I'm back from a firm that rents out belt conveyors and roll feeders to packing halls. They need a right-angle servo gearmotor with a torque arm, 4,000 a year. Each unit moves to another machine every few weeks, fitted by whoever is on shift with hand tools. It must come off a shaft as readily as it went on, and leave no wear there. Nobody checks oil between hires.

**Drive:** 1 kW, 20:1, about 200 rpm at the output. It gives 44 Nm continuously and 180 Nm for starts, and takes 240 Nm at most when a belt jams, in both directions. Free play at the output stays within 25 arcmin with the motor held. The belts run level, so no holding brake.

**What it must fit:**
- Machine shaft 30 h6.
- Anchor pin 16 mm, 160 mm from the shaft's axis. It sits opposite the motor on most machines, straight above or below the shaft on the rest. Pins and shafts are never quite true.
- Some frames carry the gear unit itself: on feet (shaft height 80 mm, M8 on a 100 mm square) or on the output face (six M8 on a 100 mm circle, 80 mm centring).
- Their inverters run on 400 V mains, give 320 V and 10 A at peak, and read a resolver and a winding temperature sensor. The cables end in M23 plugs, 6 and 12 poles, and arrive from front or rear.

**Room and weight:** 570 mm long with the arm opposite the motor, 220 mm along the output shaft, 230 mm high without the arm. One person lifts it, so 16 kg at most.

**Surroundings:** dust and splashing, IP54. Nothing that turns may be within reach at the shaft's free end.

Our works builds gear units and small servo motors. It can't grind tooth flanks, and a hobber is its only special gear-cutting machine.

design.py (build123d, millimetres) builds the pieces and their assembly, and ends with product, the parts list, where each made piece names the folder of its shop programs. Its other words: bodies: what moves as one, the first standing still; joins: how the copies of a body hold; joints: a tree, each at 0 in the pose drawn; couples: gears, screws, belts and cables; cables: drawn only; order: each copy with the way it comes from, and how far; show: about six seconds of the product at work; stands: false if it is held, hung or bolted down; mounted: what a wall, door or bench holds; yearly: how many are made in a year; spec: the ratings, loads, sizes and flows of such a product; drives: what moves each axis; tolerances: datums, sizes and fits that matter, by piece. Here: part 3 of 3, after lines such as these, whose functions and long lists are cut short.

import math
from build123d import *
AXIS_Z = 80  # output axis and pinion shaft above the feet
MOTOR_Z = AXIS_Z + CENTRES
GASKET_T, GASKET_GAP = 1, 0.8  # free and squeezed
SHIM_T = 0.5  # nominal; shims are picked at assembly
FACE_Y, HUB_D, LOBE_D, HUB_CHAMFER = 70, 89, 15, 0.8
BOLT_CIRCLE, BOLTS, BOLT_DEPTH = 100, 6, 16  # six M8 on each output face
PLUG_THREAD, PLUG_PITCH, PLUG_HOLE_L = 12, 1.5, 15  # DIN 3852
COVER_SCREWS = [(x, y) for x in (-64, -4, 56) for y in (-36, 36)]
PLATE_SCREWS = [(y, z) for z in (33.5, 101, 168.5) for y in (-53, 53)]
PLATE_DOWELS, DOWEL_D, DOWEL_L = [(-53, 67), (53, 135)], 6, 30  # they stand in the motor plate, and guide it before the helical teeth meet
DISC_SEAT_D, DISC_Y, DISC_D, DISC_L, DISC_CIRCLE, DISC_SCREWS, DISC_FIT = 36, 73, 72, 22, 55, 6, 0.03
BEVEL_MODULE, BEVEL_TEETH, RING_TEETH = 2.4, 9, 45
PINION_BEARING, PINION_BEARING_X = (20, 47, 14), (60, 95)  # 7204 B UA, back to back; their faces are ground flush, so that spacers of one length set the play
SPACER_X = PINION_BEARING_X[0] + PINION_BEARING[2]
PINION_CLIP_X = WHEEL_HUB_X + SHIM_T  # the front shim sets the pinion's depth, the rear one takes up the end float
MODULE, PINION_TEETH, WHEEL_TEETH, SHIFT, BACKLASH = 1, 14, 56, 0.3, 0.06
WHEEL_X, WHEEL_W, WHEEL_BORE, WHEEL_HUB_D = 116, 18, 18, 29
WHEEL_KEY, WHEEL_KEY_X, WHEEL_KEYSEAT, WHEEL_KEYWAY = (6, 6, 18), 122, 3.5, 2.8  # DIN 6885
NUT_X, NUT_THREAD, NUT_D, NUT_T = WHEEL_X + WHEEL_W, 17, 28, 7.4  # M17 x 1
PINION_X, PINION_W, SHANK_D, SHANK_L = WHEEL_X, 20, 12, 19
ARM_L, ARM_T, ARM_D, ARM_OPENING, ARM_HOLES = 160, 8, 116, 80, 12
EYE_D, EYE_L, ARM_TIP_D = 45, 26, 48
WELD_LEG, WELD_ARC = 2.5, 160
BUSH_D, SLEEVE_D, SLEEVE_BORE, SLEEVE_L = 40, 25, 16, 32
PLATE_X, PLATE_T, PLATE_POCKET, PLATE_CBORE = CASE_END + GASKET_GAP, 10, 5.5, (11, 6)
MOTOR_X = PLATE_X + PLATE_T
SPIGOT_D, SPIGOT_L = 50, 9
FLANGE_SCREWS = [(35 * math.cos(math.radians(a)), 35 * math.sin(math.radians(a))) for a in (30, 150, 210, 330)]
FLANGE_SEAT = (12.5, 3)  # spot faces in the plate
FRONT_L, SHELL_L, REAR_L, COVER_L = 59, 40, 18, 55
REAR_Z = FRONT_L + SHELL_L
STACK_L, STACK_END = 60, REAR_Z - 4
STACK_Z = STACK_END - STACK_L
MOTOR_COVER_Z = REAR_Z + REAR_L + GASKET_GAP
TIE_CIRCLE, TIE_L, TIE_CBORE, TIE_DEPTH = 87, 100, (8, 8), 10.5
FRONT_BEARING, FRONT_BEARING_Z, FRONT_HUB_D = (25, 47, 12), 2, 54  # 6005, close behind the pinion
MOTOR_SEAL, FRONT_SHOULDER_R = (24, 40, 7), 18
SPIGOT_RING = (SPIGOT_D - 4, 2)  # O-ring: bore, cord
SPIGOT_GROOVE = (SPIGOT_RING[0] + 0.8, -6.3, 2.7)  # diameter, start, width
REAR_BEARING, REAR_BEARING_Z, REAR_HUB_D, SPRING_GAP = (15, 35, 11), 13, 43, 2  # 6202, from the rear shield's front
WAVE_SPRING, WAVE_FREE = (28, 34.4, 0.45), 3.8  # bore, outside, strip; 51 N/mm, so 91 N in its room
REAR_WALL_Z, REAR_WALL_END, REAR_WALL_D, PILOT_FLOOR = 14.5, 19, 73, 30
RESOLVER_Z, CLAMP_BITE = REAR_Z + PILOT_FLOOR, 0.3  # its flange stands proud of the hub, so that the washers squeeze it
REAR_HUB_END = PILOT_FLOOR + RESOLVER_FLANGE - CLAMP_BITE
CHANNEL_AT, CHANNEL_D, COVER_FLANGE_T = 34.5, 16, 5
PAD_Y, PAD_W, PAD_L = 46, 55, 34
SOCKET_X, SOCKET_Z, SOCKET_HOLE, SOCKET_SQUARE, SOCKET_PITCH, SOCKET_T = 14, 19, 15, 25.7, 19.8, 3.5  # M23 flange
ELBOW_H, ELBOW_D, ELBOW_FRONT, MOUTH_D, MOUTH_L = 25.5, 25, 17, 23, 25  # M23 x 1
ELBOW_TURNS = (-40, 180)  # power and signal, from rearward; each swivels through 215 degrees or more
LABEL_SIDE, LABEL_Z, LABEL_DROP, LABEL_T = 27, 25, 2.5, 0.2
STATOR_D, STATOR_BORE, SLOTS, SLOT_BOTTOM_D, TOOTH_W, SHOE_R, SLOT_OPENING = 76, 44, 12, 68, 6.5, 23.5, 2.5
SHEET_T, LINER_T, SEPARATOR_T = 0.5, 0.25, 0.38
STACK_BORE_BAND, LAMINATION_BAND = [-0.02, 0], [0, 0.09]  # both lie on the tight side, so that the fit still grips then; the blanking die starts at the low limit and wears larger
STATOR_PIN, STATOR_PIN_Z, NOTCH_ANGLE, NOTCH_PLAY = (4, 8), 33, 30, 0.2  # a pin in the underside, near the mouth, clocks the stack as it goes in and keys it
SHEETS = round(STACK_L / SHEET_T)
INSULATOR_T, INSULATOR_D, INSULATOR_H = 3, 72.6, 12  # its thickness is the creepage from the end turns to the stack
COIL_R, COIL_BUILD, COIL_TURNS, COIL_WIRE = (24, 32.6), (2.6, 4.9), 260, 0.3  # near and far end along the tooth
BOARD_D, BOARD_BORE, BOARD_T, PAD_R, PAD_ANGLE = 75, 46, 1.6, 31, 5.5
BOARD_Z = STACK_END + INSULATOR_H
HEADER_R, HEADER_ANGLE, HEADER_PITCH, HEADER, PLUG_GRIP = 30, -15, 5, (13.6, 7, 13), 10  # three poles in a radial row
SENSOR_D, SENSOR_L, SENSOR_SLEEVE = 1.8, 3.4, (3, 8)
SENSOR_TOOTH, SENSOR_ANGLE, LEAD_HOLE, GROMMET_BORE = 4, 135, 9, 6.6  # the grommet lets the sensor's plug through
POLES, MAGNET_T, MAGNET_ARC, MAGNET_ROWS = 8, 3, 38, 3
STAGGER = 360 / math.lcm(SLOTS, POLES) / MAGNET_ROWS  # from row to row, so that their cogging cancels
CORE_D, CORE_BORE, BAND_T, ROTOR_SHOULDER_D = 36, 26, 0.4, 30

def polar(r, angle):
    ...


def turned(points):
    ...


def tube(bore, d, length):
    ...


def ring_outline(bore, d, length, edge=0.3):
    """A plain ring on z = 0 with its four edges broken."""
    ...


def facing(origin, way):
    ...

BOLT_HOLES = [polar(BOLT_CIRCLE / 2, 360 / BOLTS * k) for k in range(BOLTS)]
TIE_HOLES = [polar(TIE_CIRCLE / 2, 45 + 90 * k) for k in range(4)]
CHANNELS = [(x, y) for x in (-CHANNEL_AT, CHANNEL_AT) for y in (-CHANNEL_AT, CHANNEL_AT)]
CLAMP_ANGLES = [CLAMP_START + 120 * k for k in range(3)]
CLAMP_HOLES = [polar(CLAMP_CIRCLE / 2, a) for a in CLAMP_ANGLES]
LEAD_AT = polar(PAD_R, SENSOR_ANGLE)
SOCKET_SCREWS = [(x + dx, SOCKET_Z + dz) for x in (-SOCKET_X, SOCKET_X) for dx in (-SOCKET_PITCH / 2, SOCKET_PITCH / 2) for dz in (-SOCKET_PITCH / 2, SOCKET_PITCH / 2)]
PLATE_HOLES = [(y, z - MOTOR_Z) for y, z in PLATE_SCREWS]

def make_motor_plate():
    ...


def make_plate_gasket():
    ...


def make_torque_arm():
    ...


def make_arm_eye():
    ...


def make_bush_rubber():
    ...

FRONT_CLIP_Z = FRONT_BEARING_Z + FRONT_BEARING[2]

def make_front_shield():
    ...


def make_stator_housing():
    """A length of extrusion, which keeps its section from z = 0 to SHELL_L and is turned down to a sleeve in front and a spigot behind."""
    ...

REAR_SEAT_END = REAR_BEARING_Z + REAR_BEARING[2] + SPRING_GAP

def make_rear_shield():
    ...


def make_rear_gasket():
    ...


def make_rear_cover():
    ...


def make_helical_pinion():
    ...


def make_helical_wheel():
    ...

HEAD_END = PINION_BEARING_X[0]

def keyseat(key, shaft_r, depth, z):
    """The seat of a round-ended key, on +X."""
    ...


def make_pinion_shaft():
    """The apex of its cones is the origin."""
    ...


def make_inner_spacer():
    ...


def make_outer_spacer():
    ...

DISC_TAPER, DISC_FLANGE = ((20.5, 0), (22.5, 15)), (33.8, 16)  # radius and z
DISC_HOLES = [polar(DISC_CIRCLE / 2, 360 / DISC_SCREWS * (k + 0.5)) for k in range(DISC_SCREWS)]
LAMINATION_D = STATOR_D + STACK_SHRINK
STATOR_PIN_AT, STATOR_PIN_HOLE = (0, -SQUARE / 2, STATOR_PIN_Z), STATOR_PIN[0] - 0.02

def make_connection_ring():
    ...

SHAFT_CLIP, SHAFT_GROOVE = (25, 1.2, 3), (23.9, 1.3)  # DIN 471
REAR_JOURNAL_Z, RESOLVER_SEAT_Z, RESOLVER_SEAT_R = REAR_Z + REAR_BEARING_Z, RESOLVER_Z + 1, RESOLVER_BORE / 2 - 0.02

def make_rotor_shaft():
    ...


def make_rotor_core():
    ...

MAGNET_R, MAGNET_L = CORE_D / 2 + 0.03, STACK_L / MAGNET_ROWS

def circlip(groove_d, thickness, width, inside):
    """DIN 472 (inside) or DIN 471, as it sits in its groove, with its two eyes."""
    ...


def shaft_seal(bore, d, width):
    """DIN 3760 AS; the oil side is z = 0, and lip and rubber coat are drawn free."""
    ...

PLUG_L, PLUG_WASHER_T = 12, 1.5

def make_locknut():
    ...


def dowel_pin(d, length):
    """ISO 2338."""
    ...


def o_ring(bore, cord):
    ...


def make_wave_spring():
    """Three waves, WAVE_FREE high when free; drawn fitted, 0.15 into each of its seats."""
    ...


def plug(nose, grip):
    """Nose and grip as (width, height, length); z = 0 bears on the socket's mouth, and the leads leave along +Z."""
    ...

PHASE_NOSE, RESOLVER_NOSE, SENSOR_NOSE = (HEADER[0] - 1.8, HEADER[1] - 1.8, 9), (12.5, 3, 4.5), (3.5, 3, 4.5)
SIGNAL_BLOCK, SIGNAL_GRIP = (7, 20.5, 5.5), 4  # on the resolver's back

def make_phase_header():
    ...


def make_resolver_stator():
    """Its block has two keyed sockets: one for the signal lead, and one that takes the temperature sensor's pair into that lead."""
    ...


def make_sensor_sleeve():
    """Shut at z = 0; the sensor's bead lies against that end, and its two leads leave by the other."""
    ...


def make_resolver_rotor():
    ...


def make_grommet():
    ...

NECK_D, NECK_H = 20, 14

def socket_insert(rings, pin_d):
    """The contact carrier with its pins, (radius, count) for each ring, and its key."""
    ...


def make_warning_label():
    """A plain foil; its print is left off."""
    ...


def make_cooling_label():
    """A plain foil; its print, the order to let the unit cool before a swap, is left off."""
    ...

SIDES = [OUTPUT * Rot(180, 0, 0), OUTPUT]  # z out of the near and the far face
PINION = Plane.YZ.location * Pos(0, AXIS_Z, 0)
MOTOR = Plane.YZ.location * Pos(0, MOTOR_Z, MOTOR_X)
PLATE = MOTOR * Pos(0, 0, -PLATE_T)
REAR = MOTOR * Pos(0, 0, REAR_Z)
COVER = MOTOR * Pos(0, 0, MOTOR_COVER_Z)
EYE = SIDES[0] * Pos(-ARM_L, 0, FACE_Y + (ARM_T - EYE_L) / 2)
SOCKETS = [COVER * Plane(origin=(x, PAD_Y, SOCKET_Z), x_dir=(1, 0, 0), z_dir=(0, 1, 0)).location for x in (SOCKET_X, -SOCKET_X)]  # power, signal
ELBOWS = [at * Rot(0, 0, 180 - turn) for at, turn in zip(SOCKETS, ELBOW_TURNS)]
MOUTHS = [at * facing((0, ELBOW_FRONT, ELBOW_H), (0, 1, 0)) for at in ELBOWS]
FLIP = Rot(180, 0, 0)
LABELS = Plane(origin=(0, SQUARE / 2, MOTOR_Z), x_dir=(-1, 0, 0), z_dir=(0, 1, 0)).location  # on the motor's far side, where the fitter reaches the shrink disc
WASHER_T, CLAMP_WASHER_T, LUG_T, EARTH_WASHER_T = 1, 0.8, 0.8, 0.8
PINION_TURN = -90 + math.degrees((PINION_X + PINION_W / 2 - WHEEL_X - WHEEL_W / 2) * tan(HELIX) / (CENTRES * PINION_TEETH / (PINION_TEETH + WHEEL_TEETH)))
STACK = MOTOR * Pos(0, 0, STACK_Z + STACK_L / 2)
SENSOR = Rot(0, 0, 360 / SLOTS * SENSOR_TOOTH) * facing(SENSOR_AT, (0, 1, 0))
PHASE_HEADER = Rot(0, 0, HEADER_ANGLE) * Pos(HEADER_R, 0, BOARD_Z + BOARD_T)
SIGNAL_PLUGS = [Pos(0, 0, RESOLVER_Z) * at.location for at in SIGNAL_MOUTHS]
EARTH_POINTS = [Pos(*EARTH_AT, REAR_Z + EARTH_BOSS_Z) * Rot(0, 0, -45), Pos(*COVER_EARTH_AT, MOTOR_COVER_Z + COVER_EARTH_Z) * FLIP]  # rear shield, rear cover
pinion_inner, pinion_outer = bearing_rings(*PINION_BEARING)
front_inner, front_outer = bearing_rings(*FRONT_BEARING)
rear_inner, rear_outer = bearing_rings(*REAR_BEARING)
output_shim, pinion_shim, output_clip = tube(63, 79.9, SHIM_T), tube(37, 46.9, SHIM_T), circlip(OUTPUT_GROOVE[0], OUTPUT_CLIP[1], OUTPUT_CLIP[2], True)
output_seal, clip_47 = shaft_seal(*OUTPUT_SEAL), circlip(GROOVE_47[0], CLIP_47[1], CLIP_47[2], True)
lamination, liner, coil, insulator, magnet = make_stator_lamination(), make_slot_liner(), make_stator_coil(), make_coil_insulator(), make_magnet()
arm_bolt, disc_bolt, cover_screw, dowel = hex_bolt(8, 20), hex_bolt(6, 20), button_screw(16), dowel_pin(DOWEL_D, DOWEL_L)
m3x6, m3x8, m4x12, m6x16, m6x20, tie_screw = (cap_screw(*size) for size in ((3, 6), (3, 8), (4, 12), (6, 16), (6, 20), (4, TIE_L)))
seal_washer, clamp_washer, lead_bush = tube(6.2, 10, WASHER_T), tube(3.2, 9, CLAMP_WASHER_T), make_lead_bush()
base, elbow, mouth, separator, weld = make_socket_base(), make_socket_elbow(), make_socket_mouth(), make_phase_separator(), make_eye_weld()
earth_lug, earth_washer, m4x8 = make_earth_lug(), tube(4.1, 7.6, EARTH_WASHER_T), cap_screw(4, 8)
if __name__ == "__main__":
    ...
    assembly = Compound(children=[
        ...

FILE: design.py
        PINION * make_pinion_shaft(),  # Pinion shaft-1
        *[PINION * Pos(0, 0, x - SHIM_T) * pinion_shim for x in (HEAD_END, PINION_CLIP_X)],  # Pinion shim
        *[PINION * Pos(0, 0, x) * pinion_inner for x in PINION_BEARING_X],  # Pinion bearing inner ring
        *[PINION * Pos(0, 0, x) * pinion_outer for x in PINION_BEARING_X],  # Pinion bearing outer ring
        PINION * Pos(0, 0, SPACER_X) * make_inner_spacer(),  # Inner spacer-1
        PINION * Pos(0, 0, SPACER_X) * make_outer_spacer(),  # Outer spacer-1
        PINION * Pos(0, 0, PINION_CLIP_X) * clip_47,  # Bore circlip-1
        PINION * keyseat(WHEEL_KEY, WHEEL_BORE / 2, WHEEL_KEYSEAT, WHEEL_KEY_X),  # Wheel key-1
        PINION * Pos(0, 0, WHEEL_X) * make_helical_wheel(),  # Helical wheel-1
        PINION * Pos(0, 0, NUT_X) * make_locknut(),  # Locknut-1
        SIDES[0] * Pos(0, 0, FACE_Y) * make_torque_arm(),  # Torque arm-1
        EYE * make_arm_eye(),  # Arm eye-1
        *[EYE * Pos(0, 0, EYE_L / 2) * turn * Pos(0, 0, ARM_T / 2) * Rot(0, 0, -WELD_ARC / 2) * weld for turn in (Location(), FLIP)],  # Eye weld
        EYE * tube(BUSH_D - 2, BUSH_D, EYE_L),  # Bush shell-1
        EYE * make_bush_rubber(),  # Bush rubber-1
        EYE * Pos(0, 0, (EYE_L - SLEEVE_L) / 2) * turned(ring_outline(SLEEVE_BORE, SLEEVE_D, SLEEVE_L, 0.6)),  # Bush sleeve-1
        *[SIDES[0] * Pos(x, y, FACE_Y + ARM_T) * arm_bolt for x, y in BOLT_HOLES],  # Arm bolt
        PLATE * Pos(0, 0, -(GASKET_GAP + GASKET_T) / 2) * make_plate_gasket(),  # Plate gasket-1
        PLATE * make_motor_plate(),  # Motor plate-1
        *[PLATE * Pos(x, y, PLATE_T - PLATE_CBORE[1]) * m6x16 for x, y in PLATE_HOLES],  # Plate screw
        *[PLATE * Pos(x, y, FLANGE_SEAT[1]) * FLIP * seal_washer for x, y in FLANGE_SCREWS],  # Sealing washer
        *[PLATE * Pos(x, y, FLANGE_SEAT[1] - WASHER_T) * FLIP * m6x20 for x, y in FLANGE_SCREWS],  # Flange screw
        MOTOR * make_front_shield(),  # Front shield-1
        MOTOR * Pos(0, 0, SPIGOT_GROOVE[1] + SPIGOT_GROOVE[2] / 2) * o_ring(*SPIGOT_RING),  # Spigot O-ring-1
        MOTOR * Pos(0, 0, -SPIGOT_L) * shaft_seal(*MOTOR_SEAL),  # Motor seal-1
        MOTOR * Pos(0, 0, FRONT_BEARING_Z) * front_inner,  # Front bearing inner ring-1
        MOTOR * Pos(0, 0, FRONT_BEARING_Z) * front_outer,  # Front bearing outer ring-1
        MOTOR * Pos(0, 0, FRONT_CLIP_Z) * clip_47,  # Bore circlip-2
        MOTOR * Pos(0, 0, FRONT_BEARING_Z - SHAFT_CLIP[1]) * circlip(SHAFT_GROOVE[0], SHAFT_CLIP[1], SHAFT_CLIP[2], False),  # Shaft circlip-1
        MOTOR * make_rotor_shaft(),  # Rotor shaft-1
        MOTOR * Pos(0, 0, PINION_X - MOTOR_X) * Rot(0, 0, PINION_TURN + 180 / PINION_TEETH) * make_helical_pinion(),  # Helical pinion-1
        MOTOR * Pos(0, 0, STACK_Z) * make_rotor_core(),  # Rotor core-1
        *[MOTOR * Pos(0, 0, STACK_Z + row * MAGNET_L) * Rot(0, 0, 360 / POLES * k + STAGGER * row) * magnet for row in range(MAGNET_ROWS) for k in range(POLES)],  # Rotor magnet
        MOTOR * Pos(0, 0, STACK_Z) * tube(2 * (MAGNET_R + MAGNET_T + 0.02), 2 * (MAGNET_R + MAGNET_T + BAND_T), STACK_L),  # Rotor band-1
        MOTOR * Pos(0, 0, FRONT_L) * make_stator_housing(),  # Stator housing-1
        *[MOTOR * Pos(0, 0, STACK_Z + k * SHEET_T) * Rot(0, 0, -90 - NOTCH_ANGLE) * lamination for k in range(SHEETS)],  # Stator lamination
        MOTOR * Pos(0, 0, FRONT_L) * facing(STATOR_PIN_AT, (0, 1, 0)) * dowel_pin(*STATOR_PIN),  # Stator pin-1
        *[STACK * turn * Pos(0, 0, STACK_L / 2) * insulator for turn in (FLIP, Location())],  # Coil insulator
        *[MOTOR * Pos(0, 0, STACK_Z - INSULATOR_T) * Rot(0, 0, 360 / SLOTS * (k + 0.5)) * liner for k in range(SLOTS)],  # Slot liner
        *[STACK * Rot(0, 0, 360 / SLOTS * k) * coil for k in range(SLOTS)],  # Stator coil
        *[STACK * Rot(0, 0, 360 / SLOTS * (k + 0.5)) * separator for k in range(SLOTS)],  # Phase separator
        MOTOR * SENSOR * make_sensor_sleeve(),  # Sensor sleeve-1
        MOTOR * SENSOR * Pos(0, 0, 1) * turned([(0, 0), (SENSOR_D / 2, 0), (SENSOR_D / 2, SENSOR_L), (0, SENSOR_L)]),  # Temperature sensor-1
        MOTOR * Pos(0, 0, BOARD_Z) * make_connection_ring(),  # Connection ring-1
        MOTOR * PHASE_HEADER * make_phase_header(),  # Phase header-1
        MOTOR * PHASE_HEADER * Pos(0, 0, HEADER[2]) * plug(PHASE_NOSE, (*HEADER[:2], PLUG_GRIP)),  # Phase plug-1
        *[MOTOR * Pos(x, y, TIE_CBORE[1]) * FLIP * tie_screw for x, y in TIE_HOLES],  # Tie screw
        REAR * make_rear_shield(),  # Rear shield-1
        REAR * Pos(*LEAD_AT, REAR_WALL_Z) * make_grommet(),  # Grommet-1
        REAR * Pos(0, 0, REAR_BEARING_Z) * rear_inner,  # Rear bearing inner ring-1
        REAR * Pos(0, 0, REAR_BEARING_Z) * rear_outer,  # Rear bearing outer ring-1
        REAR * Pos(0, 0, REAR_SEAT_END - SPRING_GAP - 0.15) * make_wave_spring(),  # Wave spring-1
        MOTOR * Pos(0, 0, RESOLVER_Z) * make_resolver_stator(),  # Resolver stator-1
        MOTOR * Pos(0, 0, RESOLVER_SEAT_Z) * make_resolver_rotor(),  # Resolver rotor-1
        MOTOR * SIGNAL_PLUGS[0] * plug(RESOLVER_NOSE, (RESOLVER_NOSE[0] + 1, RESOLVER_NOSE[1] + 1, SIGNAL_GRIP)),  # Resolver plug-1
        MOTOR * SIGNAL_PLUGS[1] * plug(SENSOR_NOSE, (SENSOR_NOSE[0] + 1, SENSOR_NOSE[1] + 1, SIGNAL_GRIP)),  # Sensor plug-1
        *[REAR * Pos(x, y, REAR_HUB_END + CLAMP_BITE) * clamp_washer for x, y in CLAMP_HOLES],  # Clamp washer
        *[REAR * Pos(x, y, REAR_HUB_END + CLAMP_BITE + CLAMP_WASHER_T) * m3x6 for x, y in CLAMP_HOLES],  # Clamp screw
        *[MOTOR * at * earth_lug for at in EARTH_POINTS],  # Earth lug
        *[MOTOR * at * Pos(0, 0, LUG_T) * earth_washer for at in EARTH_POINTS],  # Earth washer
        *[MOTOR * at * Pos(0, 0, LUG_T + EARTH_WASHER_T) * m4x8 for at in EARTH_POINTS],  # Earth screw
        COVER * Pos(0, 0, -(GASKET_GAP + GASKET_T) / 2) * make_rear_gasket(),  # Rear gasket-1
        COVER * make_rear_cover(),  # Rear cover-1
        *[COVER * Pos(x, y, COVER_FLANGE_T) * m4x12 for x, y in CHANNELS],  # Rear cover screw
        *[at * lead_bush for at in SOCKETS],  # Lead bush
        *[at * base for at in SOCKETS],  # Socket base
        *[COVER * facing((x, PAD_Y + SOCKET_T, z), (0, 1, 0)) * m3x8 for x, z in SOCKET_SCREWS],  # Socket screw
        *[at * elbow for at in ELBOWS],  # Socket elbow
        *[at * mouth for at in MOUTHS],  # Socket mouth
        MOUTHS[0] * socket_insert([(5.2, 6)], 2),  # Power insert-1
        MOUTHS[1] * socket_insert([(6, 9), (2.2, 3)], 1),  # Signal insert-1
        LABELS * Pos(-MOTOR_X - MOTOR_COVER_Z - LABEL_Z, -LABEL_DROP, 0) * make_warning_label(),  # Warning label-1
        LABELS * Pos(-MOTOR_X - FRONT_L - SHELL_L / 2, 0, 0) * make_cooling_label(),  # Cooling label-1
    ])


# ================================================================ product
def copies(name, count):
    return [f"{name}-{k + 1}" for k in range(count)]


def made(name, material, finish, **more):
    return {name: {"folder": name.lower().replace(" ", "_"), "material": material, "finish": finish, **more}}


def bought(name, what, material=None, finish=None, grams=None, **more):
    given = {"material": material, "finish": finish, "grams": grams}
    return {name: {"bought": what, **{k: v for k, v in given.items() if v is not None}, **more}}


def thread(male, d, pitch, start, end):
    return {"male": male, "d": d, "pitch": pitch, "from": list(start), "to": list(end)}


def put(names, way=None, travel=None, **more):
    return {"put": [names] if isinstance(names, str) else names, **({"from": way, "travel": travel} if way else {}), **more}


def in_motor(x, y, z):
    return [MOTOR_X + z, x, MOTOR_Z + y]


def lead(d, finish, *points):
    """A wire on the housing, through places (x, y, z) and ways in the motor's frame."""
    return {"d": d, "finish": finish, "through": [["housing", in_motor(*at), [way[2], way[0], way[1]]] for at, way in points]}


def end_on(at, *point):
    """Place and way of a lead that leaves a plug along its Z, or a lug along its barrel."""
    return tuple((at * Pos(*point)).position), tuple(Plane(at).x_dir if point == LUG_END else Plane(at).z_dir)


def to_socket(k, dx, dz):
    """The last stretch of a lead: forward from its service loop, up through the cover's hole, and round the elbow to its contact."""
    x, z, (c, s) = (SOCKET_X, -SOCKET_X)[k] + dx, MOTOR_COVER_Z + SOCKET_Z + dz, polar(1, ELBOW_TURNS[k])
    along, aside, mouth = dz * c - dx * s, dx * c + dz * s, (-s, 0, c)
    contact = (x - dx - s * ELBOW_FRONT + c * aside, PAD_Y + ELBOW_H - along, z - dz + c * ELBOW_FRONT + s * aside)
    return [((x, PAD_Y - 19 + dz, MOTOR_COVER_Z + SOCKET_Z + 13), (0, 0, -1)), ((x, PAD_Y - 7.5, z), (0, 1, 0)), ((x, PAD_Y + NECK_H, z), (0, 1, 0)), (contact, mouth)]


REARWARD, FORWARD, UP, DOWN, FAR, NEAR = [1, 0, 0], [-1, 0, 0], [0, 0, 1], [0, 0, -1], [0, 1, 0], [0, -1, 0]
ALONG, LUG_END, LOOP_Z = (0, 0, 1), (12.5, 0, 1.8), MOTOR_COVER_Z + 46
BLACK, STEEL = "black paint", "steel"
DIE_CAST, GEAR_STEEL, BEARING_STEEL = "aluminium A380", "case-hardening steel 16MnCr5", "bearing steel 100Cr6"
BEVEL_RATIO, HELICAL_RATIO = RING_TEETH / BEVEL_TEETH, WHEEL_TEETH / PINION_TEETH
RATIO, EFFICIENCY, MOTOR_RATED, MOTOR_PEAK, MOTOR_RPM, GEARBOX_LIMIT = BEVEL_RATIO * HELICAL_RATIO, 0.95, 2.3, 9.5, 4050, 240
MOTOR_VOLTS, MOTOR_AMPS, PEAK_AMPS, LINK_VOLTS = 320, 2.3, 10, 565  # the winding gives 2.4 and 9.9 Nm with its magnets at 100 C, and 282 V at rated speed
LAMINATIONS, COILS, LINERS, MAGNETS = copies("Stator lamination", SHEETS), copies("Stator coil", SLOTS), copies("Slot liner", SLOTS), copies("Rotor magnet", POLES * MAGNET_ROWS)
SEPARATORS, SENSOR_UNIT = copies("Phase separator", SLOTS), "winding temperature sensor KTY83-110 in a double polyester and aramid shrink sleeve, reinforced insulation, tested at 4 kV"

ELBOW_UNIT, DISC_UNIT = "M23 angled receptacle, rotatable, 630 V 28 A (power, 6 poles) or signal (12 poles)", "two-part shrink disc 36 x 72, 570 Nm"
BUSH_UNIT, RESOLVER_UNIT = "rubber-metal bush 16 x 40 x 26/32", "brushless resolver size 15, one pole pair, 7 V 4 kHz, with 8-pole and 2-pole sockets"
OUTPUT_UNIT, PINION_UNIT = "deep-groove ball bearing 6010, 50 x 80 x 16", "angular-contact ball bearing 7204 B UA, universally matched, 20 x 47 x 14"

product = {
    "name": "Right-angle servo gearmotor with torque arm",
    "yearly": 4000,
    "pieces": {
        **made("Gear housing", DIE_CAST, BLACK),  # gearbox and motor are painted as one, after assembly
        **made("Access cover", DIE_CAST, BLACK),
        **made("Cover gasket", "rubber NBR", "black rubber"),
        **made("Motor plate", DIE_CAST, BLACK),
        **made("Plate gasket", "rubber NBR", "black rubber"),
        **made("Hollow shaft", "steel C45", STEEL),
        **made("Ring gear", GEAR_STEEL, STEEL),
        **made("Pinion shaft", GEAR_STEEL, STEEL),
        **made("Helical wheel", GEAR_STEEL, STEEL),
        **made("Helical pinion", GEAR_STEEL, STEEL),
        **made("Inner spacer", "steel C45", STEEL),
        **made("Outer spacer", "steel C45", STEEL),
        **made("Gear spacer", "steel C45", STEEL),
        **made("Disc cap", "PP", "black plastic"),
        **made("Torque arm", "structural steel S355", BLACK),
        **made("Arm eye", "structural steel S355", BLACK),
        **made("Front shield", DIE_CAST, BLACK),
        **made("Stator housing", "aluminium 6063-T6", BLACK),
        **made("Rear shield", DIE_CAST, BLACK),
        **made("Rear cover", DIE_CAST, BLACK),
        **made("Rear gasket", "rubber NBR", "black rubber"),
        **made("Stator lamination", "electrical steel M400-50A", STEEL),
        **made("Coil insulator", "PBT-GF30 V0", "#e6e0cc plastic"),
        **made("Connection ring", "FR4", "green plastic"),
        **made("Rotor shaft", "alloy steel 42CrMo4", STEEL),
        **made("Rotor core", "free-cutting steel 11SMnPb30", STEEL),
        **bought("Stator coil", f"enamelled copper wire {COIL_WIRE} mm class F, {COIL_TURNS} turns wound on the tooth of the 1 kW servo motor", "copper", "copper", 26),
        **bought("Slot liner", "aramid slot paper 0.25 mm", "card", "#efe6c8 plastic", 0.6, flexible=True),
        **bought("Phase separator", f"aramid phase paper {SEPARATOR_T} mm", "card", "#efe6c8 plastic", 0.3, flexible=True),
        **bought("Temperature sensor", SENSOR_UNIT, "glass", "#b0502a plastic", 0.03),
        **bought("Sensor sleeve", SENSOR_UNIT, "PET", "white plastic", 0.1),
        **bought("Phase header", "keyed board header, 3 poles at 5 mm, 630 V 12 A", "PA6-GF30 V0", "white plastic", 2),
        **bought("Phase plug", "keyed crimp plug, 3 poles at 5 mm, 630 V 12 A", "PA6-GF30 V0", "white plastic", 2.5),
        **bought("Resolver plug", "keyed crimp plug, 8 poles at 1.5 mm", "PA6 V0", "white plastic", 0.5),
        **bought("Sensor plug", "keyed crimp plug, 2 poles at 1.5 mm", "PA6 V0", "white plastic", 0.15),
        **bought("Rotor magnet", "NdFeB arc magnet N38SH 3 x 20", "steel", "nickel", 5.8),
        **bought("Rotor band", "glass-fibre and epoxy banding tape", "fabric", "#2a2a2a plastic", 6),
        **bought("Resolver stator", RESOLVER_UNIT, "steel", "aluminium", 65),
        **bought("Resolver rotor", RESOLVER_UNIT, "steel", "copper", 22),
        **bought("Output bearing inner ring", OUTPUT_UNIT, BEARING_STEEL, STEEL, 90),
        **bought("Output bearing outer ring", OUTPUT_UNIT, BEARING_STEEL, STEEL, 170),
        **bought("Pinion bearing inner ring", PINION_UNIT, BEARING_STEEL, STEEL, 35),
        **bought("Pinion bearing outer ring", PINION_UNIT, BEARING_STEEL, STEEL, 75),
        **bought("Front bearing inner ring", "BEARING 6005"),  # both motor bearings are sealed and greased for life
        **bought("Front bearing outer ring", "BEARING 6005"),
        **bought("Rear bearing inner ring", "BEARING 6202"),
        **bought("Rear bearing outer ring", "BEARING 6202"),
        **bought("Wave spring", "bearing preload wave spring {} x {} x {}, {} high when free, 90 N at {}".format(*WAVE_SPRING, WAVE_FREE, SPRING_GAP), "spring steel", "blackened steel", 1.1, flexible=True),
        **bought("Output shim", "shim ring DIN 988 63 x 80 x 0.5", "spring steel", STEEL, 7.5),
        **bought("Pinion shim", "shim ring DIN 988 37 x 47 x 0.5", "spring steel", STEEL, 2.6),
        **bought("Output circlip", "circlip DIN 472 80 x 2.5", "spring steel", "blackened steel", 22, flexible=True),
        **bought("Bore circlip", "circlip DIN 472 47 x 1.75", "spring steel", "blackened steel", 6, flexible=True),
        **bought("Shaft circlip", "circlip DIN 471 25 x 1.2", "spring steel", "blackened steel", 1.9, flexible=True),
        **bought("Output seal", "radial shaft seal DIN 3760 AS 48 x 80 x 10 FKM", "rubber FKM", "#55533a plastic", 48),
        **bought("Motor seal", "radial shaft seal DIN 3760 AS 24 x 40 x 7 FKM", "rubber FKM", "#55533a plastic", 9),
        **bought("Spigot O-ring", "ORING {}x{}".format(*SPIGOT_RING), "rubber NBR"),
        **bought("Ring gear key", "parallel key DIN 6885 A 16 x 10 x 28", "steel C45", STEEL, 31),
        **bought("Wheel key", "parallel key DIN 6885 A 6 x 6 x 18", "steel C45", STEEL, 5),
        **bought("Locknut", "self-locking slotted nut M17 x 1", "steel C45", STEEL, 20, threads=[thread(False, NUT_THREAD, 1, (0, 0, 0), (0, 0, NUT_T))]),
        **bought("Oil plug", "screw plug DIN 908 M12 x 1.5", "steel", BLACK, 14, threads=[thread(True, PLUG_THREAD, PLUG_PITCH, (0, 0, 0), (0, 0, -PLUG_L))]),
        **bought("Plug washer", "copper sealing ring DIN 7603 A 12 x 16", "copper", "copper", 1),
        **bought("Sealing washer", "copper sealing ring DIN 7603 A 6 x 10", "copper", "copper", 0.4),
        **bought("Shrink disc outer ring", DISC_UNIT, "alloy steel 42CrMo4", STEEL, 340, threads=[thread(False, 6, 1, (x, y, 0), (x, y, DISC_TAPER[1][1])) for x, y in DISC_HOLES]),
        **bought("Shrink disc inner ring", DISC_UNIT, "alloy steel 42CrMo4", STEEL, 160),
        **bought("Shrink disc bolt", "ISO4017 M6x20"),
        **bought("Bush shell", BUSH_UNIT, "steel", BLACK, 25),
        **bought("Bush rubber", BUSH_UNIT, "rubber NR", "black rubber", 20),
        **bought("Bush sleeve", BUSH_UNIT, "steel", "#6e625e paint", 73),
        **bought("Eye weld", "MAG welding wire ISO 14341 G3Si1, laid as a 2.5 mm fillet", "mild steel S235", BLACK, 1.5),
        **bought("Arm bolt", "ISO4017 M8x20", finish=BLACK),
        **bought("Grommet", "rubber grommet 6.6 x 9 for a 4.5 wall", "rubber EPDM", "black rubber", 0.3),
        **bought("Cover screw", "ISO7380 M6x16", finish=BLACK),
        **bought("Plate screw", "ISO4762 M6x16", finish=BLACK),
        **bought("Flange screw", "ISO4762 M6x20"),
        **bought("Tie screw", f"ISO4762 M4x{TIE_L}"),
        **bought("Rear cover screw", "ISO4762 M4x12", finish=BLACK),
        **bought("Socket screw", "ISO4762 M3x8", finish=BLACK),
        **bought("Clamp screw", "ISO4762 M3x6"),
        **bought("Clamp washer", "large washer DIN 9021 M3", "steel", "zinc steel", 0.3),
        **bought("Earth screw", "ISO4762 M4x8"),
        **bought("Earth washer", "spring lock washer DIN 128 A 4", "spring steel", "zinc steel", 0.2),  # drawn pressed flat
        **bought("Lead bush", "flanged insulating cable bush for a 15 hole, 7.5 long", "PA6", "black plastic", 0.4),
        **bought("Earth lug", "crimp ring terminal M4, 0.5 to 1.5 mm2, protective earth", "copper", "tin", 0.8),
        **bought("Dowel", f"ISO2338 {DOWEL_D}x{DOWEL_L}"),
        **bought("Stator pin", "ISO2338 {}x{}".format(*STATOR_PIN)),
        **bought("Socket base", "M23 receptacle flange 25.7 square, with its seal", "zinc", BLACK, 20),
        **bought("Socket elbow", ELBOW_UNIT, "zinc", "#2b2b2b paint", 55),
        **bought("Socket mouth", ELBOW_UNIT, "zinc", "nickel", 22),
        **bought("Power insert", "M23 power connector insert, 6 pins, 630 V 28 A", "PA6-GF30 V0", "#c0281e plastic", 10),
        **bought("Signal insert", "M23 signal connector insert, 12 pins", "PA6-GF30 V0", "#c0281e plastic", 7),
        **bought("Warning label", "self-adhesive polyester hot-surface warning triangle, 25 mm, for 150 C", "PET", "#e8c800 plastic", 0.1),
        **bought("Cooling label", "self-adhesive polyester label 36 x 26, printed with the order to let motor and gear housing cool before a swap, for 150 C", "PET", "white plastic", 0.3),
        **bought("Rating plate", "self-adhesive rating plate 40 x 26", "PET", "#3a3a3a plastic", 0.7),
    },
    "bodies": {
        "housing": ["Gear housing-1"],
        "output": ["Hollow shaft-1", "Ring gear key-1", "Ring gear-1", "Gear spacer-1", *copies("Output bearing inner ring", 2), "Shrink disc outer ring-1", "Shrink disc inner ring-1", *copies("Shrink disc bolt", DISC_SCREWS)],
        "pinion shaft": ["Pinion shaft-1", *copies("Pinion bearing inner ring", 2), "Inner spacer-1", "Wheel key-1", "Helical wheel-1", "Locknut-1"],
        "rotor": ["Rotor shaft-1", "Helical pinion-1", "Rotor core-1", *MAGNETS, "Rotor band-1", "Front bearing inner ring-1", "Rear bearing inner ring-1", "Shaft circlip-1", "Resolver rotor-1"],
    },
    # All screws but the oil plug, the earth screws, the sockets' and the shrink disc's get medium threadlocker, which is not listed as a join
    "joins": [
        ["Ring gear-1", "Hollow shaft-1", "press"],
        *[[ring, "Hollow shaft-1", "press"] for ring in copies("Output bearing inner ring", 2)],
        *[[seal, "Gear housing-1", "press"] for seal in copies("Output seal", 2)],
        ["Shrink disc inner ring-1", "Hollow shaft-1", "press"],  # it slides on slack, and its bolts and taper clamp it once the machine's shaft is in; drawn tight
        *[[ring, "Pinion shaft-1", "press"] for ring in copies("Pinion bearing inner ring", 2)],
        ["Helical wheel-1", "Pinion shaft-1", "press"],
        *[[pin, "Motor plate-1", "press"] for pin in copies("Dowel", 2)],
        ["Arm eye-1", "Torque arm-1", "weld"],
        *[[bead, "Torque arm-1", "weld"] for bead in copies("Eye weld", 2)],
        ["Bush shell-1", "Arm eye-1", "press"],
        ["Helical pinion-1", "Rotor shaft-1", "press"],
        ["Rotor core-1", "Rotor shaft-1", "press"],
        ["Front bearing inner ring-1", "Rotor shaft-1", "press"],
        ["Rear bearing inner ring-1", "Rotor shaft-1", "press"],
        ["Resolver rotor-1", "Rotor shaft-1", "glue"],
        *[[washer, "Resolver stator-1", "clamp"] for washer in copies("Clamp washer", 3)],  # it is turned to its zero, and then these servo clamps are drawn tight
        *[[magnet, "Rotor core-1", "glue"] for magnet in MAGNETS],
        *[["Rotor band-1", magnet, "glue"] for magnet in MAGNETS],
        ["Motor seal-1", "Front shield-1", "press"],
        *[[a, b, "glue"] for a, b in zip(LAMINATIONS, LAMINATIONS[1:])],  # self-bonding varnish
        *[[sheet, "Stator housing-1", "press"] for sheet in (LAMINATIONS[0], LAMINATIONS[-1])],  # the whole stack is shrunk into the heated housing
        ["Stator pin-1", "Stator housing-1", "press"],
        ["Coil insulator-1", LAMINATIONS[0], "glue"],
        ["Coil insulator-2", LAMINATIONS[-1], "glue"],
        *[[piece, "Coil insulator-2", "glue"] for piece in LINERS + COILS],
        *[[strip, liner, "glue"] for strip, liner in zip(SEPARATORS, LINERS)],
        ["Sensor sleeve-1", COILS[SENSOR_TOOTH], "glue"],
        ["Phase header-1", "Connection ring-1", "solder"],
        ["Phase plug-1", "Phase header-1", "press"],  # the three plugs push in and pull out; their contacts and latches aren't drawn
        *[[name, "Resolver stator-1", "press"] for name in ("Resolver plug-1", "Sensor plug-1")],
        *[[coil, "Connection ring-1", "solder"] for coil in COILS],
        *[[f"Socket elbow-{k}", f"Socket base-{k}", "press"] for k in (1, 2)],  # flange and elbow are sold as one, on a stiff swivel
        ["Power insert-1", "Socket mouth-1", "press"],  # both inserts latch in and can be released
        ["Signal insert-1", "Socket mouth-2", "press"],
        ["Warning label-1", "Rear cover-1", "glue"],
        ["Cooling label-1", "Stator housing-1", "glue"],
        ["Rating plate-1", "Gear housing-1", "glue"],
        ["Disc cap-1", "Gear housing-1", "snap"],
    ],
    "joints": [
        {"name": "output", "type": "hinge", "on": "housing", "moves": "output", "at": [0, 0, AXIS_Z], "axis": FAR},
        {"name": "pinion shaft", "type": "hinge", "on": "housing", "moves": "pinion shaft", "at": [SPACER_X, 0, AXIS_Z], "axis": REARWARD},
        {"name": "rotor", "type": "hinge", "on": "housing", "moves": "rotor", "at": in_motor(0, 0, FRONT_L), "axis": REARWARD},
    ],
    "couples": [
        {"follows": "pinion shaft", "drive": "output", "ratio": -BEVEL_RATIO, "between": ["Pinion shaft-1", "Ring gear-1"]},
        {"follows": "rotor", "drive": "pinion shaft", "ratio": -HELICAL_RATIO, "between": ["Helical pinion-1", "Helical wheel-1"]},
    ],
    "drives": [{"joint": "output", "by": [LAMINATIONS[SHEETS // 2], "Rotor core-1"], "rated": round(MOTOR_RATED * RATIO * EFFICIENCY), "peak": round(MOTOR_PEAK * RATIO * EFFICIENCY),
                "speed": MOTOR_RPM / RATIO * 6, "brake": False}],
    # Supply: an inverter outside, on fused 400 V three-phase mains; it limits the current, and its safe torque-off input takes the stop button.
    #   Motor, 320 V, 2.3 A rated, 10 A peak: power socket, three leads of 1 mm2, phase plug and header, connection ring, twelve coils in star, four in parallel to a phase.
    #   Protective earth: power socket, two leads of 1 mm2, lugs on bare bosses of the rear shield and the rear cover. The sockets are screwed to the cover's bare pad.
    #   Resolver, 7 V 4 kHz, 50 mA, from the inverter's feedback input: signal socket, a lead of four pairs, resolver plug.
    #   Temperature sensor, 1 mA, on the fourth pair: sensor plug, two double-insulated leads. Its sleeve is the reinforced insulation from the winding.
    #   The cover is wired beforehand, and its leads have a loop, so that they are plugged in with the cover held off. There is no brake and no fan.
    "cables": [
        *[lead(1.8, colour, end_on(PHASE_HEADER, k * HEADER_PITCH, 0, HEADER[2] + PLUG_GRIP), ((*polar(HEADER_R + k * HEADER_PITCH, HEADER_ANGLE), LOOP_Z - 15), ALONG),
               ((21 + 3.5 * k, 9, LOOP_Z), (-0.4, 1, 0)), *to_socket(0, 3 * k, 2))
          for k, colour in zip((-1, 0, 1), ("brown plastic", "black plastic", "grey plastic"))],
        lead(1.8, "#7aa02a plastic", end_on(EARTH_POINTS[0], *LUG_END), ((-4, -31, LOOP_Z - 24), (1, 0, 0.6)), ((20, -18, LOOP_Z - 12), (0.3, 1, 0.4)), ((15, 4, LOOP_Z - 5), (-0.2, 1, 0)), *to_socket(0, -1.5, -2)),
        lead(1.8, "#7aa02a plastic", end_on(EARTH_POINTS[1], *LUG_END), ((21, -9, LOOP_Z - 6), (-0.15, 1, 0.1)), ((18, 8, LOOP_Z - 5), (-0.2, 1, 0)), *to_socket(0, 1.5, -2)),
        lead(3, "white plastic", end_on(SIGNAL_PLUGS[0], 0, 0, SIGNAL_GRIP), ((-33, 5, LOOP_Z - 5), (0, 1, 0.7)), ((-23, 19, LOOP_Z), (0.8, 0.8, -0.2)), *to_socket(1, 0, 0)),
        *[lead(0.8, colour, end_on(SENSOR, 0, side, 1 + SENSOR_L), end_on(SENSOR, 0, side, SENSOR_SLEEVE[1]),
               *[((LEAD_AT[0], LEAD_AT[1] + side, z), ALONG) for z in (BOARD_Z + BOARD_T / 2, REAR_Z + REAR_WALL_END + 1)],
               ((-30, 10 + side, LOOP_Z - 19), (0, -0.2, 1)), (end_on(SIGNAL_PLUGS[1], 1.5 * side, 0, SIGNAL_GRIP)[0], (1, 0, 0)))
          for side, colour in ((-0.45, "blue plastic"), (0.45, "red plastic"))],
    ],
    "order": [
        put("Gear housing-1"),
        put("Pinion shim-1", REARWARD, 100),
        {"group": "pinion set", "steps": [
            put("Pinion shaft-1"),
            put(["Pinion bearing inner ring-1", "Pinion bearing outer ring-1"], REARWARD, 90),
            put(["Inner spacer-1", "Outer spacer-1"], REARWARD, 80),
            put(["Pinion bearing inner ring-2", "Pinion bearing outer ring-2"], REARWARD, 60),
            put("Wheel key-1", FAR, 15)]},
        put("@pinion set", REARWARD, 120),
        put("Pinion shim-2", REARWARD, 50),
        put("Bore circlip-1", REARWARD, 50),
        put("Helical wheel-1", REARWARD, 50),
        put("Locknut-1", REARWARD, 25),
        put("Ring gear-1", path=[[0, 4.4, 0], [0, 0, -145]]),  # a mandrel through the near bore centres it, and backs its hub while the shaft goes in
        {"group": "output shaft", "steps": [put("Hollow shaft-1"), put("Ring gear key-1", REARWARD, 15), put(["Output bearing inner ring-2", "Output bearing outer ring-2"], FAR, 75)]},
        put("@output shaft", FAR, 150),  # its far bearing guides it before key and seat enter the gear
        put("Gear spacer-1", NEAR, 75),
        put(["Output bearing inner ring-1", "Output bearing outer ring-1"], NEAR, 75),
        *[step for k, way in ((1, NEAR), (2, FAR)) for step in (put(f"Output shim-{k}", way, 60), put(f"Output circlip-{k}", way, 60), put(f"Output seal-{k}", way, 55))],
        put("Cover gasket-1", DOWN, 20),
        put("Access cover-1", DOWN, 25),
        put(copies("Cover screw", len(COVER_SCREWS)), DOWN, 25),
        {"group": "stator", "steps": [
            {"group": "wound stack", "steps": [
                put(LAMINATIONS[0]),
                *[put(sheet, REARWARD, 10) for sheet in LAMINATIONS[1:]],
                put("Coil insulator-1", FORWARD, 15),
                put("Coil insulator-2", REARWARD, 15),
                put(LINERS, REARWARD, 80),
                put(COILS, in_place="wound"),
                put(SEPARATORS, REARWARD, 85),
                put(["Sensor sleeve-1", "Temperature sensor-1"], REARWARD, 15),
                {"group": "board", "steps": [put("Connection ring-1"), put("Phase header-1", REARWARD, 10)]},
                put("@board", REARWARD, 15)]},
            put("Stator housing-1"),
            put("Stator pin-1", DOWN, 15),
            put("@wound stack", REARWARD, 90)]},
        {"group": "rotor", "steps": [
            put("Rotor shaft-1"),
            put("Helical pinion-1", FORWARD, 35),  # into the bare shaft, which stands on its core shoulder
            put("Rotor core-1", REARWARD, 125),
            *[put(MAGNETS[POLES * row:POLES * (row + 1)], REARWARD, 125) for row in range(MAGNET_ROWS)],
            put("Rotor band-1", in_place="wound"),
            put(["Rear bearing inner ring-1", "Rear bearing outer ring-1"], REARWARD, 50)]},
        {"group": "cover", "steps": [
            put("Rear cover-1"),
            put("Earth lug-2", FORWARD, 50),
            put("Earth washer-2", FORWARD, 50),
            put("Earth screw-2", FORWARD, 55),
            put(copies("Lead bush", 2), UP, 15),
            put(copies("Socket base", 2), UP, 15),
            put(copies("Socket screw", 8), UP, 25),  # two at a time, with the elbow swung off them
            *[step for k, name in enumerate(("Power insert-1", "Signal insert-1")) for step in (
                put([f"Socket elbow-{k + 1}", f"Socket mouth-{k + 1}"], UP, 15), put(name, [*polar(1, -ELBOW_TURNS[k]), 0], 35))]]},
        {"group": "plate", "steps": [put("Motor plate-1"), put(copies("Dowel", 2), REARWARD, 35)]},  # pressed flush
        {"group": "motor", "steps": [
            put("Front shield-1"),
            put(["Front bearing inner ring-1", "Front bearing outer ring-1"], REARWARD, 65),
            put("Bore circlip-2", REARWARD, 50),
            put("@rotor", REARWARD, 105),  # a tube through the seal's seat backs the inner ring
            put("Shaft circlip-1", FORWARD, 45),
            put("@stator", REARWARD, 130),
            put("Wave spring-1", REARWARD, 40),
            {"group": "rear shield", "steps": [put("Rear shield-1"), put("Grommet-1", REARWARD, 20)]},
            put("@rear shield", REARWARD, 60),
            put(copies("Tie screw", 4), FORWARD, 120),
            put("Resolver rotor-1", REARWARD, 30),
            put("Resolver stator-1", REARWARD, 30),
            *[put(f"Clamp washer-{k + 1}", [0, *polar(1, a)], 25) for k, a in enumerate(CLAMP_ANGLES)],
            put(copies("Clamp screw", 3), REARWARD, 30),
            put("Rear gasket-1", REARWARD, 45),
            put("Earth lug-1", REARWARD, 30),
            put("Earth washer-1", REARWARD, 30),
            put("Earth screw-1", REARWARD, 35),
            put("Phase plug-1", REARWARD, 40),
            put(["Resolver plug-1", "Sensor plug-1"], NEAR, 15),
            put("@cover", REARWARD, 50),
            put(copies("Rear cover screw", 4), REARWARD, 70),
            put("Motor seal-1", FORWARD, 45),  # over a sleeve that covers the pinion's teeth
            put("Spigot O-ring-1", FORWARD, 45),
            put("@plate", FORWARD, 50),
            put(copies("Sealing washer", 4), FORWARD, 15),
            put(copies("Flange screw", 4), FORWARD, 30),
            put("Plate gasket-1", FORWARD, 35)]},  # it hangs on the dowels
        put("@motor", REARWARD, 45),  # straight along the dowels; the free rotor turns as the pinion winds into the wheel
        put(copies("Plate screw", len(PLATE_SCREWS)), REARWARD, 30),
        put("Plug washer-1", FORWARD, 15),  # 0.5 l of gear oil goes in first; it isn't drawn
        put("Oil plug-1", FORWARD, 25),
        put("Warning label-1", FAR, 10),
        put("Cooling label-1", FAR, 10),
        put("Rating plate-1", UP, 15),
        {"group": "arm", "steps": [put("Torque arm-1"), put("Arm eye-1", FORWARD, 30), put("Eye weld-1", NEAR, 15), put("Eye weld-2", FAR, 15),
                                   put(["Bush shell-1", "Bush rubber-1", "Bush sleeve-1"], NEAR, 45)]},
        put("@arm", NEAR, 30),
        put(copies("Arm bolt", BOLTS), NEAR, 30),
        put(["Shrink disc outer ring-1", "Shrink disc inner ring-1"], FAR, 35),
        put(copies("Shrink disc bolt", DISC_SCREWS), FAR, 30),
        put("Disc cap-1", FAR, 45),
    ],
    "show": [{"move": {"output": 360}, "seconds": 3, "steady": True}, {"move": {"output": 180}, "seconds": 1.5}, {"move": {"output": 0}, "seconds": 1.5}],
    "stands": False,
    "mounted": ["Gear housing-1"],  # as on its feet; with the arm it hangs on the machine's shaft and on a pin through the bush
    "tolerances": {
        "Stator housing": {"features": [{"at": [STATOR_D / 2, 0, SHELL_L / 2], "size": STACK_BORE_BAND}]},
        "Stator lamination": {"features": [{"at": [LAMINATION_D / 2, 0, SHEET_T / 2], "size": LAMINATION_BAND}]},
    },
    "spec": {
        "grams": 13500,
        "volts": MOTOR_VOLTS, "watts": 1000, "ip": 54,
        "loads": [{"joint": "output", "newton_metres": GEARBOX_LIMIT}, {"on": "Bush sleeve-1", "newtons": GEARBOX_LIMIT * 1000 / ARM_L, "way": UP}],
        "mates": [["Gear housing-1", f"PCD {BOLT_CIRCLE}"]],
    },
}
